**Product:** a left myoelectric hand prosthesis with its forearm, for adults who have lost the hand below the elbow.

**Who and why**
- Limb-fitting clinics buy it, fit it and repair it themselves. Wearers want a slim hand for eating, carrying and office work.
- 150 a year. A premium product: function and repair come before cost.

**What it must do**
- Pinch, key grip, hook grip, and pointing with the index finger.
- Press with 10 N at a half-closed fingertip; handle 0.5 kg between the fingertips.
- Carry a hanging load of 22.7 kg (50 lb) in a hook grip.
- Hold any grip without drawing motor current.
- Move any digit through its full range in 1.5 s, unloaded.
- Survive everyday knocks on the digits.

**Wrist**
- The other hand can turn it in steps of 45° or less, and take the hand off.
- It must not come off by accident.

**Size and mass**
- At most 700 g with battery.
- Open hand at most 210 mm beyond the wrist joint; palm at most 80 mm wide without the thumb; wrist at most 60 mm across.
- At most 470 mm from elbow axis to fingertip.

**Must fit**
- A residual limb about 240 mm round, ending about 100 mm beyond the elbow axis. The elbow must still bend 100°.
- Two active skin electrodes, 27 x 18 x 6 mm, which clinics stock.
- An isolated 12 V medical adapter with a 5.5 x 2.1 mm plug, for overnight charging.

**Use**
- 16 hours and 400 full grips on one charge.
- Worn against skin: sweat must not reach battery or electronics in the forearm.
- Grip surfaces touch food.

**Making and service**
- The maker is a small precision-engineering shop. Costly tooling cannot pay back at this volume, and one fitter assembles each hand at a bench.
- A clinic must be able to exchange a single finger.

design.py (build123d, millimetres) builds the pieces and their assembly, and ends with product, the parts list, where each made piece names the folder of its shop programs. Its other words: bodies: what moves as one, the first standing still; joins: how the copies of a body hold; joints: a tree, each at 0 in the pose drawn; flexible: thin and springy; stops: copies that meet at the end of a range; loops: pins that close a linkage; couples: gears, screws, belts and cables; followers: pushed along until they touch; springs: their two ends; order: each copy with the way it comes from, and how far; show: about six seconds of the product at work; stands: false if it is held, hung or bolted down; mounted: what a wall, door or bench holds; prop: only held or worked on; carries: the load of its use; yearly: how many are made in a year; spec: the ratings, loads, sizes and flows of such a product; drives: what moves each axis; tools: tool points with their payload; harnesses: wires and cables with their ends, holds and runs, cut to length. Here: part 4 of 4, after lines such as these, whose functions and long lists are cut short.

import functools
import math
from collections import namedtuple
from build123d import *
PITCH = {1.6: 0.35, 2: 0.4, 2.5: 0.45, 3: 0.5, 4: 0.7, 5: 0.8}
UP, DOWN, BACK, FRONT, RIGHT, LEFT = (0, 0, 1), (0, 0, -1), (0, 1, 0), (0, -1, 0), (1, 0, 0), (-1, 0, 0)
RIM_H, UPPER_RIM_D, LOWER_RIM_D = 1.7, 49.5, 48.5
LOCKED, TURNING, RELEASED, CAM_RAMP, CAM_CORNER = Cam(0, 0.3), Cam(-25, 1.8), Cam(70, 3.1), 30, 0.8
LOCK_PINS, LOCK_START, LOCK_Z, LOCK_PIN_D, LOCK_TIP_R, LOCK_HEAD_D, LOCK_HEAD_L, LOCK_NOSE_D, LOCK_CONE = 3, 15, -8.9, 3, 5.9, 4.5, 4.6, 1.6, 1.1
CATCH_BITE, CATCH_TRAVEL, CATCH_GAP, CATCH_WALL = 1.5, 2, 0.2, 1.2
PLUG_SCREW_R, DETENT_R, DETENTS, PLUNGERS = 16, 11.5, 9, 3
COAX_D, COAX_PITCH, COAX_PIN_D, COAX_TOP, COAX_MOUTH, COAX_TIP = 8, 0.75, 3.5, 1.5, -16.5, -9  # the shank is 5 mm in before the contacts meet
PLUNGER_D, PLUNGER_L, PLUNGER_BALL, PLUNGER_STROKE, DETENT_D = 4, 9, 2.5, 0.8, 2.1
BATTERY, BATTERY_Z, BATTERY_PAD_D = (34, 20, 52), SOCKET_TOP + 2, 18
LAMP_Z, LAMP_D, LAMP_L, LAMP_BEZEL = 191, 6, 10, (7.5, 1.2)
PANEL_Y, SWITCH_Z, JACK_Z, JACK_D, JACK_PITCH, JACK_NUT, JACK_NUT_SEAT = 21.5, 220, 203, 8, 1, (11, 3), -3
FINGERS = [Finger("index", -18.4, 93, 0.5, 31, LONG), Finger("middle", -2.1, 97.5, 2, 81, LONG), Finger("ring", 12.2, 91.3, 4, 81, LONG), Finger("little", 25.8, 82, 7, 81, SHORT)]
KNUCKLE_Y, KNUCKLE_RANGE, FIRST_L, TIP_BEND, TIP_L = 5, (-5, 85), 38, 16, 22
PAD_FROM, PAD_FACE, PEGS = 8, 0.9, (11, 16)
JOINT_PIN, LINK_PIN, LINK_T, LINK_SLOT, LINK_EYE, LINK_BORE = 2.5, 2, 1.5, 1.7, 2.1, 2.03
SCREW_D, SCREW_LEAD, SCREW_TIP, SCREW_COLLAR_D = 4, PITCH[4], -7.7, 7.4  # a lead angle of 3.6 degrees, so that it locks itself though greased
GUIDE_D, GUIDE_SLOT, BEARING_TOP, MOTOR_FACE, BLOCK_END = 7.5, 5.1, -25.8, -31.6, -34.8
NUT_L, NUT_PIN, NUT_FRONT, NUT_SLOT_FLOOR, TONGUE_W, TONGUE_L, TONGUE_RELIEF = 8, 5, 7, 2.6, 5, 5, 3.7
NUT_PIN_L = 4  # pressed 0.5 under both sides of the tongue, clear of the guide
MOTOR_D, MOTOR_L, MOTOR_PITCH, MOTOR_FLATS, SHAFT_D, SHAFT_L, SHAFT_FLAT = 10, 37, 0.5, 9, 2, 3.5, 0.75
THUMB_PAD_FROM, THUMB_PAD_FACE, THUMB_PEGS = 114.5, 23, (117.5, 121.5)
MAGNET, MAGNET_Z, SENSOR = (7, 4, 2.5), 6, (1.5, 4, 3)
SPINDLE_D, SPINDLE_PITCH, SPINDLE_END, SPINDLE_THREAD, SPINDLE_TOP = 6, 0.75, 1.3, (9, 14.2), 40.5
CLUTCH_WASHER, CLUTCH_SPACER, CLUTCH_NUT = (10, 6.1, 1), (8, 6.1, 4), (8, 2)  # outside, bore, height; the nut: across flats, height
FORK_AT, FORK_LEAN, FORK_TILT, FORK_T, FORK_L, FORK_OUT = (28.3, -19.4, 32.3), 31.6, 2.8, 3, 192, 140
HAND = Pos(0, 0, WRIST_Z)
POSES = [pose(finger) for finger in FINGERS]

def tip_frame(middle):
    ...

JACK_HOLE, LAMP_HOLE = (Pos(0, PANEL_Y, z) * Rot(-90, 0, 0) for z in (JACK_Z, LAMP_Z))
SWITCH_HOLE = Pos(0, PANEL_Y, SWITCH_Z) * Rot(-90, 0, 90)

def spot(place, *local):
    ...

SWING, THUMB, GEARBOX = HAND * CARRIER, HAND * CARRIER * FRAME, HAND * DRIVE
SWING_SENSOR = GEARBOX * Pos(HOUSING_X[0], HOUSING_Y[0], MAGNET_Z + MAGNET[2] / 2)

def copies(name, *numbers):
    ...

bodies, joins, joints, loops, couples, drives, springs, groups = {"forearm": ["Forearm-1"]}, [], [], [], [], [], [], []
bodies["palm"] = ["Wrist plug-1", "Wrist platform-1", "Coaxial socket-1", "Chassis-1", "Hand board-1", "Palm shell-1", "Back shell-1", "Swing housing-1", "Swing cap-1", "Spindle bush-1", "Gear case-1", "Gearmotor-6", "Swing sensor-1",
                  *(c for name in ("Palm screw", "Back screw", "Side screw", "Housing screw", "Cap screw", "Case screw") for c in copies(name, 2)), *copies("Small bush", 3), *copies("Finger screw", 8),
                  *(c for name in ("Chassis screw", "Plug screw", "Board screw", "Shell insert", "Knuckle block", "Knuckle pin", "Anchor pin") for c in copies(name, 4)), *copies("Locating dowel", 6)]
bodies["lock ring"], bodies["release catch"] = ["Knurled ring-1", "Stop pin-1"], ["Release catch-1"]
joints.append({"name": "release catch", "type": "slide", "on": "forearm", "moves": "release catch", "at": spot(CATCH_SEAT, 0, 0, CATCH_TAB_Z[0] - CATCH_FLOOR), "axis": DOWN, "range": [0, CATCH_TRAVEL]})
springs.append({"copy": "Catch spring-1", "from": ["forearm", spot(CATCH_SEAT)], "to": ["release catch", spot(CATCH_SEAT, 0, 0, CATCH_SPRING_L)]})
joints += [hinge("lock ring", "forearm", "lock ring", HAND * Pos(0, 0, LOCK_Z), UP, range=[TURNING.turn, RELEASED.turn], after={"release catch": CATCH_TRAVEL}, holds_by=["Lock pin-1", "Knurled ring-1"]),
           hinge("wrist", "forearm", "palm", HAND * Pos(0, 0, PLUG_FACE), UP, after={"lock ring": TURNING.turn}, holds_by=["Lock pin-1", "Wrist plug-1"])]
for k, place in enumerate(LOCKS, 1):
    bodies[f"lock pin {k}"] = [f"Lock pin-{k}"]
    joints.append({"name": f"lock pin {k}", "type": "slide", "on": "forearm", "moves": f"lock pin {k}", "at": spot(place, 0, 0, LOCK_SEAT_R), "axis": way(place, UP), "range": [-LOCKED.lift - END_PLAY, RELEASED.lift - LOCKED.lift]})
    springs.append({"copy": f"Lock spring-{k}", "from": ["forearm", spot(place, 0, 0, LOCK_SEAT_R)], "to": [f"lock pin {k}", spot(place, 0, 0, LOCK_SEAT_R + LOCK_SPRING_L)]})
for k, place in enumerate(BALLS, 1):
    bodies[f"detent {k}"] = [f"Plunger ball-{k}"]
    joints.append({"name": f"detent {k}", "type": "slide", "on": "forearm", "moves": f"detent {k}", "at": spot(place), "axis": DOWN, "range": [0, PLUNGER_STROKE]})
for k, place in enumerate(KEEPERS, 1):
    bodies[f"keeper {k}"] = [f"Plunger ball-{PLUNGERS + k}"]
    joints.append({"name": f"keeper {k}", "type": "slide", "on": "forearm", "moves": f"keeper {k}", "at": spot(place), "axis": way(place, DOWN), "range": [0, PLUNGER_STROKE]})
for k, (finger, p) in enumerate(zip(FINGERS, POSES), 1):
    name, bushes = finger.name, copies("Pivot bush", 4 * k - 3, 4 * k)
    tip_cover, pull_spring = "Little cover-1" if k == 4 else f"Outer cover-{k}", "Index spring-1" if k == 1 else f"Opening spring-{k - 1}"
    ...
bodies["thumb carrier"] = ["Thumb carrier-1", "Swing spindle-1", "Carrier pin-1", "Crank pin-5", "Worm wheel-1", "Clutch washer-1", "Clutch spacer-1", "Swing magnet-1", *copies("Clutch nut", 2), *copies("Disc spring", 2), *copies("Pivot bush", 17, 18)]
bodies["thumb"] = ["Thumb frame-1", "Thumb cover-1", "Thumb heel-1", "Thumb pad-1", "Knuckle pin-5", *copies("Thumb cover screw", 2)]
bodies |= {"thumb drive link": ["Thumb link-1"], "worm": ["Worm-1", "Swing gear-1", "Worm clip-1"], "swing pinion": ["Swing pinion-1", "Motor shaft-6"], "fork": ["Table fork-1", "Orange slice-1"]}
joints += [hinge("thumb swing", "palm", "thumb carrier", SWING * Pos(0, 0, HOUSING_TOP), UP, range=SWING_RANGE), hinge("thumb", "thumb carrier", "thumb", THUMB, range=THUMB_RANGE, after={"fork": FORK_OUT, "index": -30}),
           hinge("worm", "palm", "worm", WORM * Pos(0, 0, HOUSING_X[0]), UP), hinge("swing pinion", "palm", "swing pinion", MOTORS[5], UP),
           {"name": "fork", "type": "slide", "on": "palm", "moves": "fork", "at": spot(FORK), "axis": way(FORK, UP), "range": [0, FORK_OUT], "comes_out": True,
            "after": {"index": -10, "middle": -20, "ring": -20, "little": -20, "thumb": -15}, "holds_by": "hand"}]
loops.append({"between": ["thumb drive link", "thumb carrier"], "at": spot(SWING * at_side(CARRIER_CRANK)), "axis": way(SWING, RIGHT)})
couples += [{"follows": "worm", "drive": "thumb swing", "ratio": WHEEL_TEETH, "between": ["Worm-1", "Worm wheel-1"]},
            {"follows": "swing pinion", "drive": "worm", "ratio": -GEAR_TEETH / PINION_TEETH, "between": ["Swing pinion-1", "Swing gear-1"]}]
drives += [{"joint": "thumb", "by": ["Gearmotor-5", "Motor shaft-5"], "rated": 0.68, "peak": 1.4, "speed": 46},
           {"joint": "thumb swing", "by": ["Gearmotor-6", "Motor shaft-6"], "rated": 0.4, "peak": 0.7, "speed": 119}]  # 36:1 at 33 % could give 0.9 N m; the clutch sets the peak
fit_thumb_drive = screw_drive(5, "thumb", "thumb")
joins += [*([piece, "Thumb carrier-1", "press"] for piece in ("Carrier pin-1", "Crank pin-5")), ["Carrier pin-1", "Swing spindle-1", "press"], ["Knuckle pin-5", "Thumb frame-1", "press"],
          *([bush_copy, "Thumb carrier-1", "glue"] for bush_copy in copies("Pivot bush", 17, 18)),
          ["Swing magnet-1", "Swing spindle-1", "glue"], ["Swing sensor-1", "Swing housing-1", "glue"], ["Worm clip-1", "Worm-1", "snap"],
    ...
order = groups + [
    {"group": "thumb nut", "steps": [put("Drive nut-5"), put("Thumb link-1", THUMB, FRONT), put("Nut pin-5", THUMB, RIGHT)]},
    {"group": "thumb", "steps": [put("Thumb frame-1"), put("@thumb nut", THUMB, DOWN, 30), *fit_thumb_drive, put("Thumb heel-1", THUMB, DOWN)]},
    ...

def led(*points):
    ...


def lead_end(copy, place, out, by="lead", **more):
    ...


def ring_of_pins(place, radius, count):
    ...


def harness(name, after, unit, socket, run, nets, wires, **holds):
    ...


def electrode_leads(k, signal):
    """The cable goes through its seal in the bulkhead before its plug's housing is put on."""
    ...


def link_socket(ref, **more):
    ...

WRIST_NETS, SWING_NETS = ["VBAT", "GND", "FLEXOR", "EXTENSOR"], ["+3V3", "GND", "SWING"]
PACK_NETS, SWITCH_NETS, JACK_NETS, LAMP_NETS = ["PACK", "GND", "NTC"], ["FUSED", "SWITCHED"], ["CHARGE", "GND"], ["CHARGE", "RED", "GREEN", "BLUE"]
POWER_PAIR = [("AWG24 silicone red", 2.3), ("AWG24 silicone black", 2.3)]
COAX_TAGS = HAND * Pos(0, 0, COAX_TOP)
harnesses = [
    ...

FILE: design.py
    harness("Swing sensor", "Hand board-1", lead_end("Swing sensor-1", SWING_SENSOR * Pos(-SENSOR[0] / 2 - 0.2, SENSOR[1], 0), BACK, row=UP, pitch=0.8), {"board": "Hand board-1", "ref": "J8"},
            [55, *led((-3.5, 1.5, 6.5), (-3.3, 8, 11), (-3.3, 15, 16.5), (-11, 19, 25))], SWING_NETS, [(f"AWG32 flex {colour}", 0.005) for colour in ("brown", "grey", "white")]),
    harness("Wrist", "Hand board-1", lead_end("Coaxial socket-1", COAX_TAGS, UP, pins=ring_of_pins(COAX_TAGS, 1.2, 4)), {"board": "Hand board-1", "ref": "J7", "fitted_in_place": True, "amps": 3},
            [50, *led((0.5, 5, 7.5), (0.5, 9, 13.5), (0, 18.5, 20))], WRIST_NETS, [*POWER_PAIR, ("AWG28 flex white", 0.001), ("AWG28 flex yellow", 0.001)]),
    # The forearm's leads let the receiver be lifted 60 mm and turned over, or the limb socket be drawn out, with all plugs in.
    harness("Battery", "Battery-1", lead_end("Battery-1", Pos(0, -5, BATTERY_Z + BATTERY[2]), UP, row=RIGHT, pitch=2), link_socket("J1"),
            [120, (4, -5, 193), (14, 4, 200), (15, -8, 206), (0, -15, 208), (-14, -8, 216), (-6, -10, 223)], PACK_NETS, [*POWER_PAIR, ("AWG28 flex white", 0.001)]),
    electrode_leads(1, "FLEXOR"), electrode_leads(2, "EXTENSOR"),
    harness("Switch", "Power switch-1", lead_end("Power switch-1", SWITCH_HOLE * Pos(0, 0, -17.1), DOWN, "solder", row=UP, pitch=7), link_socket("J2"),
            [95, (5, -8, 219), (14, 0, 211), (13, 11, 217), (14, 3, 227), (5, 0, 227)], SWITCH_NETS, [POWER_PAIR[0], ("AWG24 silicone orange", 2.3)]),
    harness("Charging", "Charging socket-1", lead_end("Charging socket-1", JACK_HOLE * Pos(0, 0, -13), DOWN, "solder", row=RIGHT, pitch=4), link_socket("J5"),
            [105, (-3, -3, 200), (-11, 2, 193), (-13, 11, 203), (-16, 2, 213), (-12, 11, 222)], JACK_NETS, [("AWG26 silicone red", 0.6), ("AWG26 silicone black", 0.6)]),
    harness("Lamp", "Charge lamp-1", lead_end("Charge lamp-1", LAMP_HOLE * Pos(0, 0, -LAMP_L), DOWN, row=RIGHT, pitch=0.9), link_socket("J6"),
            [115, (4, 1, 192), (11, 6, 197), (12, 13, 207), (17, 2, 217), (9, -9, 226)], LAMP_NETS, [(f"AWG30 flex {colour}", 0.015) for colour in ("white", "red", "green", "blue")])]


def made(name, material, finish, *threads):
    return {name: {"folder": name.lower().replace(" ", "_"), "material": material, "finish": finish, **({"threads": threads} if threads else {})}}


def thread(male, d, pitch, start, end):
    return {"male": male, "d": d, "pitch": pitch, "from": start if isinstance(start, tuple) else (0, 0, start), "to": end if isinstance(end, tuple) else (0, 0, end)}


def hard_pins(d, length, *names):
    pin = {"bought": f"hardened dowel pin {d} m6 x {length}, steel, ISO 8734", "material": "hardened steel, 60 HRC", "finish": "ground steel", "grams": round(7.85e-3 * math.pi * d * d / 4 * length, 2)}
    return {name: pin for name in names}

def grip(seconds, fingers, thumb, swing, **more):
    return {"move": {**{f.name: angle - f.bent for f, angle in zip(FINGERS, fingers)}, "thumb": thumb, "thumb swing": swing, **more}, "seconds": seconds}


NYLON, BLACK_ANODISED, HARD_ALLOY, ALLOY = "#2c2c2e plastic", "black anodised", "aluminium 7075-T6", "aluminium 6061-T6"
LINK_STEEL = "spring steel"  # strip as sold, hardened and tempered
PAD_RUBBER = "rubber NBR"  # food grade, 50 Shore A
TOUGH_STEEL = "alloy steel 42CrMo4"  # bar as sold, quenched and tempered
GEARMOTOR = "coreless gear motor 10 x 37, planetary 28:1, with encoder, 7.4 V, 3 ohm, 715 rpm, 0.079 N m at 1 A"
THRUST_BEARING = "thrust ball bearing F4-9M, 4 x 9 x 4, grooved, C0 640 N"
PLUNGER = "ball plunger M4 x 9, slot, steel, locking patch, 4 to 9 N"

product = {
    "name": "Myoelectric hand prosthesis",
    "yearly": 150,
    "pieces": {
        **{k: v for name in ("Palm shell", "Back shell", "Phalanx cover", "Phalanx lid", "Outer cover", "Little cover", "Thumb cover", "Thumb heel", "Gear case", "Forearm", "Limb socket") for k, v in made(name, "PA12", NYLON).items()},
        **made("Finger pad", PAD_RUBBER, "#262628 rubber"), **made("Thumb pad", PAD_RUBBER, "#262628 rubber"),
        **made("Knuckle block", HARD_ALLOY, BLACK_ANODISED), **made("Phalanx core", HARD_ALLOY, "aluminium"), **made("Outer core", HARD_ALLOY, "aluminium"),
        **made("Thumb frame", HARD_ALLOY, "aluminium"), **made("Thumb carrier", HARD_ALLOY, "aluminium"), **made("Chassis", HARD_ALLOY, BLACK_ANODISED),
        **made("Swing housing", ALLOY, BLACK_ANODISED), **made("Swing cap", HARD_ALLOY, BLACK_ANODISED),
        **made("Coupling link", LINK_STEEL, "nickel"), **made("Drive link", LINK_STEEL, "nickel"), **made("Thumb link", LINK_STEEL, "nickel"),
        **made("Opening spring", "spring steel", "nickel"), **made("Index spring", "spring steel", "nickel"), **made("Lock spring", "spring steel", "nickel"), **made("Pivot bush", "phosphor bronze", "bronze"),
        **made("Lead screw", TOUGH_STEEL, "nickel", thread(True, SCREW_D, SCREW_LEAD, SCREW_TIP, BEARING_TOP)),
        **made("Drive nut", "phosphor bronze", "bronze", thread(False, SCREW_D, SCREW_LEAD, NUT_L / 2, -NUT_L / 2)), **made("Bearing retainer", "phosphor bronze", "bronze"),
        **made("Swing spindle", TOUGH_STEEL, "nickel", thread(True, SPINDLE_D, SPINDLE_PITCH, *SPINDLE_THREAD)), **made("Worm", TOUGH_STEEL, "nickel"), **made("Worm wheel", "phosphor bronze", "bronze"),
        **made("Swing pinion", "stainless steel 303", "stainless steel"), **made("Swing gear", "brass C360", "brass"),
        **made("Wrist platform", ALLOY, "polished aluminium"), **made("Forearm collar", ALLOY, "polished aluminium"), **made("Wrist plug", "titanium Ti-6Al-4V", "titanium", thread(False, COAX_D, COAX_PITCH, COAX_TOP, -RIM_H)),
        **made("Knurled ring", ALLOY, BLACK_ANODISED), **made("Wrist receiver", ALLOY, "aluminium"), **made("Lock pin", TOUGH_STEEL, "nickel"),
        **made("Release catch", "stainless steel 304", "stainless steel"), **made("Catch spring", "stainless steel 304", "stainless steel"),
        **made("Hand board", "FR4", "black plastic"), **made("Connector board", "FR4", "green plastic"),
        "Gearmotor": {"bought": GEARMOTOR, "material": "steel", "finish": "blackened steel", "grams": 17, "threads": [thread(True, MOTOR_D, MOTOR_PITCH, 0, BLOCK_END - MOTOR_FACE - 0.5)]},
        "Motor shaft": {"bought": GEARMOTOR, "material": "steel", "finish": "steel", "grams": 0.2},
        **{name: {"bought": THRUST_BEARING, "material": "bearing steel", "finish": "hardened steel", "grams": grams} for name, grams in (("Bearing inner ring", 0.45), ("Bearing outer ring", 0.85))},
        "Small bush": {"bought": "flanged sintered bush 3 x 5 x 3.5, flange 7 x 0.5", "material": "sintered bronze", "finish": "bronze"},
        "Spindle bush": {"bought": "flanged sintered bush 6 x 8 x 5, flange 10 x 1", "material": "sintered bronze", "finish": "bronze"},
        **hard_pins(JOINT_PIN, 12, "Knuckle pin", "Anchor pin"), **hard_pins(JOINT_PIN, 8, "Middle pin"), **hard_pins(LINK_PIN, 8, "Crank pin", "Hook pin", "Carrier pin"), **hard_pins(LINK_PIN, NUT_PIN_L, "Nut pin", "Lever pin"),
        **{name: {"bought": "ISO2338 2x6"} for name in ("Locating dowel", "Stop pin")}, "Worm clip": {"bought": "DIN6799 2.3"},
        **{name: {"bought": "ISO10642 M2.5x10"} for name in ("Housing screw", "Cap screw")}, "Plug screw": {"bought": "ISO10642 M2.5x6"},
        **{name: {"bought": "ISO10642 M2x5", "finish": "blackened steel"} for name in ("Side screw", "Brim screw")},
        **{name: {"bought": "ISO4762 M2x5"} for name in ("Board screw", "Case screw")}, "Spacer screw": {"bought": "ISO4762 M2x8"}, "Receiver screw": {"bought": "ISO4762 M2x10"},
        "Chassis screw": {"bought": "ISO10642 M3x10"}, "Finger screw": {"bought": "ISO10642 M2x6"}, "Palm screw": {"bought": "ISO10642 M2x10"},
        "Back screw": {"bought": "ISO4762 M2x6", "finish": "blackened steel"}, "Thumb cover screw": {"bought": "ISO4762 M1.6x3", "finish": "blackened steel"},
        "Shell insert": {"bought": "INSERT M2x3"}, "Brim insert": {"bought": "INSERT M2x3"},
        "Clutch nut": {"bought": "thin panel nut M6x0.75, hexagon 8, 2 thick, brass", "material": "brass", "finish": "nickel", "grams": 0.52, "threads": [thread(False, SPINDLE_D, SPINDLE_PITCH, 0, CLUTCH_NUT[1])]},
        "Clutch washer": {"bought": "hardened shim washer 6 x 10 x 1", "material": "hardened steel", "finish": "steel"},
        "Clutch spacer": {"bought": "spacer sleeve 6.1 x 8 x 4, steel", "material": "steel", "finish": "steel"},
        "Disc spring": {"bought": "disc spring DIN 2093 A, 12.5 x 6.2 x 0.7, 660 N", "material": "spring steel 51CrV4", "finish": "phosphated, dark grey", "grams": 0.51, "flexible": True},
        "Plunger body": {"bought": PLUNGER, "material": "mild steel", "finish": "blackened steel", "grams": 0.67, "threads": [thread(True, PLUNGER_D, PITCH[PLUNGER_D], -PLUNGER_L, 0)]},
        "Plunger ball": {"bought": PLUNGER, "material": "hardened steel", "finish": "hardened steel", "grams": 0.064},
        "Board spacer": {"bought": "spacer sleeve 2.2 x 4 x 3, nylon", "material": "PA6", "finish": "white plastic"},
        "Coaxial socket": {"bought": "coaxial wrist socket, 4 sliding contacts, 12 V 5 A", "material": "brass", "finish": "brass", "grams": 4, "threads": [thread(True, COAX_D, COAX_PITCH, COAX_TOP, -RIM_H)]},
        "Coaxial plug": {"bought": "coaxial wrist plug, 4 slip rings, 12 V 5 A", "material": "brass", "finish": "brass", "grams": 3},
        "Battery": {"bought": "lithium polymer pack 2S 103450, 7.4 V 2 Ah, with protection, balancer and thermistor", "material": "plastic", "finish": "blue plastic", "grams": 76},
        "Battery pad": {"bought": "self-adhesive foam pad 18 x 3", "material": "foam", "finish": "black rubber"},
        "Battery cushion": {"bought": "self-adhesive foam pad 30 x 46 x 4, polyethylene", "material": "foam", "finish": "black rubber"},
        "Bulkhead seal": {"bought": "ORING 63x2.5", "material": "rubber EPDM"},
        "Lead seal": {"bought": "single wire seal for a 3.6 mm hole, cable 1.7 to 2.1", "material": "silicone", "finish": "grey rubber"},
        "Charge lamp": {"bought": "panel indicator lamp 6 mm, RGB LED, common anode, 20 mA, IP67, on leads", "material": "plastic", "finish": "black plastic", "grams": 0.6},
        "Electrode strap": {"bought": "self-adhesive neoprene strip 10 x 1.5, 38 long", "material": "rubber CR", "finish": "black rubber"},
        "Swing magnet": {"bought": "neodymium ring magnet 7 x 4 x 2.5, magnetised across", "material": "NdFeB", "finish": "nickel", "grams": 0.5},
        "Swing sensor": {"bought": "linear Hall sensor DRV5055, flat TO-92 on leads, 3.3 V", "material": "plastic", "finish": "black plastic", "grams": 0.1},
        "Electrode": {"bought": "active myoelectric electrode 27 x 18 x 6, 5 to 8.4 V, output 0 to 3 V", "material": "plastic", "finish": "grey plastic", "grams": 4.5},
        "Power switch": {"bought": "SWITCH rocker"}, "Charging socket": {"bought": "JACK 5.5x2.1"},
        "Socket nut": {"bought": "panel nut M8 x 1, 11 across flats", "material": "brass", "finish": "nickel", "threads": [thread(False, JACK_D, JACK_PITCH, 0, JACK_NUT[1])]},
        "Table fork": {"bought": "table fork 192 mm", "material": "stainless steel", "finish": "blackened steel", "grams": 32, "prop": True},
        "Orange slice": {"bought": "slice of blood orange", "material": "fruit", "finish": "#b8481a plastic", "grams": 20, "prop": True},
    },
    "bodies": bodies,
    "joins": joins,
    "joints": joints,
    "loops": loops,
    "couples": couples,
    "stops": [*({"joint": "lock ring", "at": cam.turn, "between": ["Stop pin-1", "Wrist receiver-1"]} for cam in (TURNING, RELEASED)),
              *({"joint": "release catch", "at": at, "between": ["Release catch-1", stop]} for at, stop in ((0, "Knurled ring-1"), (CATCH_TRAVEL, "Forearm-1"))),
              *({"joint": f.name, "at": KNUCKLE_RANGE[0] - f.bent, "between": [f"Phalanx core-{k}", f"Anchor pin-{k}"]} for k, f in enumerate(FINGERS, 1))],
    "followers": [*({"joint": f"detent {k}", "between": [f"Plunger ball-{k}", "Wrist plug-1"], "toward": -1} for k in range(1, PLUNGERS + 1)),
                  *({"joint": f"lock pin {k}", "between": [f"Lock pin-{k}", "Knurled ring-1"], "toward": 1} for k in range(1, LOCK_PINS + 1))],
    "springs": springs,
    "drives": drives,
    "tools": [*({"on": f"Finger pad-{k}", "at": spot(p.outer * tip_frame(f.middle), 0, 0, PEGS[1]), "payload_kg": 0.25} for k, (f, p) in enumerate(zip(FINGERS, POSES), 1)),
              {"on": "Thumb pad-1", "at": spot(SWING, 0, THUMB_PAD_FACE, THUMB_PEGS[0]), "payload_kg": 0.5}, {"on": "Chassis-1", "at": spot(HAND, 5, -25, 70), "payload_kg": 22.7}],
    "carries": [{"on": copies("Phalanx cover", 4), "newtons": 223, "way": UP}],
    "harnesses": harnesses,
    "order": order,
    "show": [*({"move": move, "seconds": 0.4} for move in ({"lock ring": TURNING.turn}, {"wrist": 40}, {"wrist": 0}, {"lock ring": 0})),
             grip(1.2, [KNUCKLE_RANGE[0]] * 4, -45, 0), {"move": {"fork": FORK_OUT}, "seconds": 0.5},
             grip(0.5, (0, 0, 0, 0), -35, 52), grip(0.7, (43, 43, 10, 10), -26, 52), grip(0.8, (0, 30, 30, 30), -35, -30), grip(1, (35, 84, 84, 84), 6, -30), grip(0.7, (KNUCKLE_RANGE[0], 84, 84, 84), -20, -30),
             grip(0.9, (0, 20, 20, 20), -30, 0), {"move": {"fork": 0}, "seconds": 0.5}, grip(0.9, [f.bent for f in FINGERS], 0, 0)],
    "stands": False,
    "mounted": ["Limb socket-1"],
    "spec": {"grams": 630, "volts": 7.4},
}
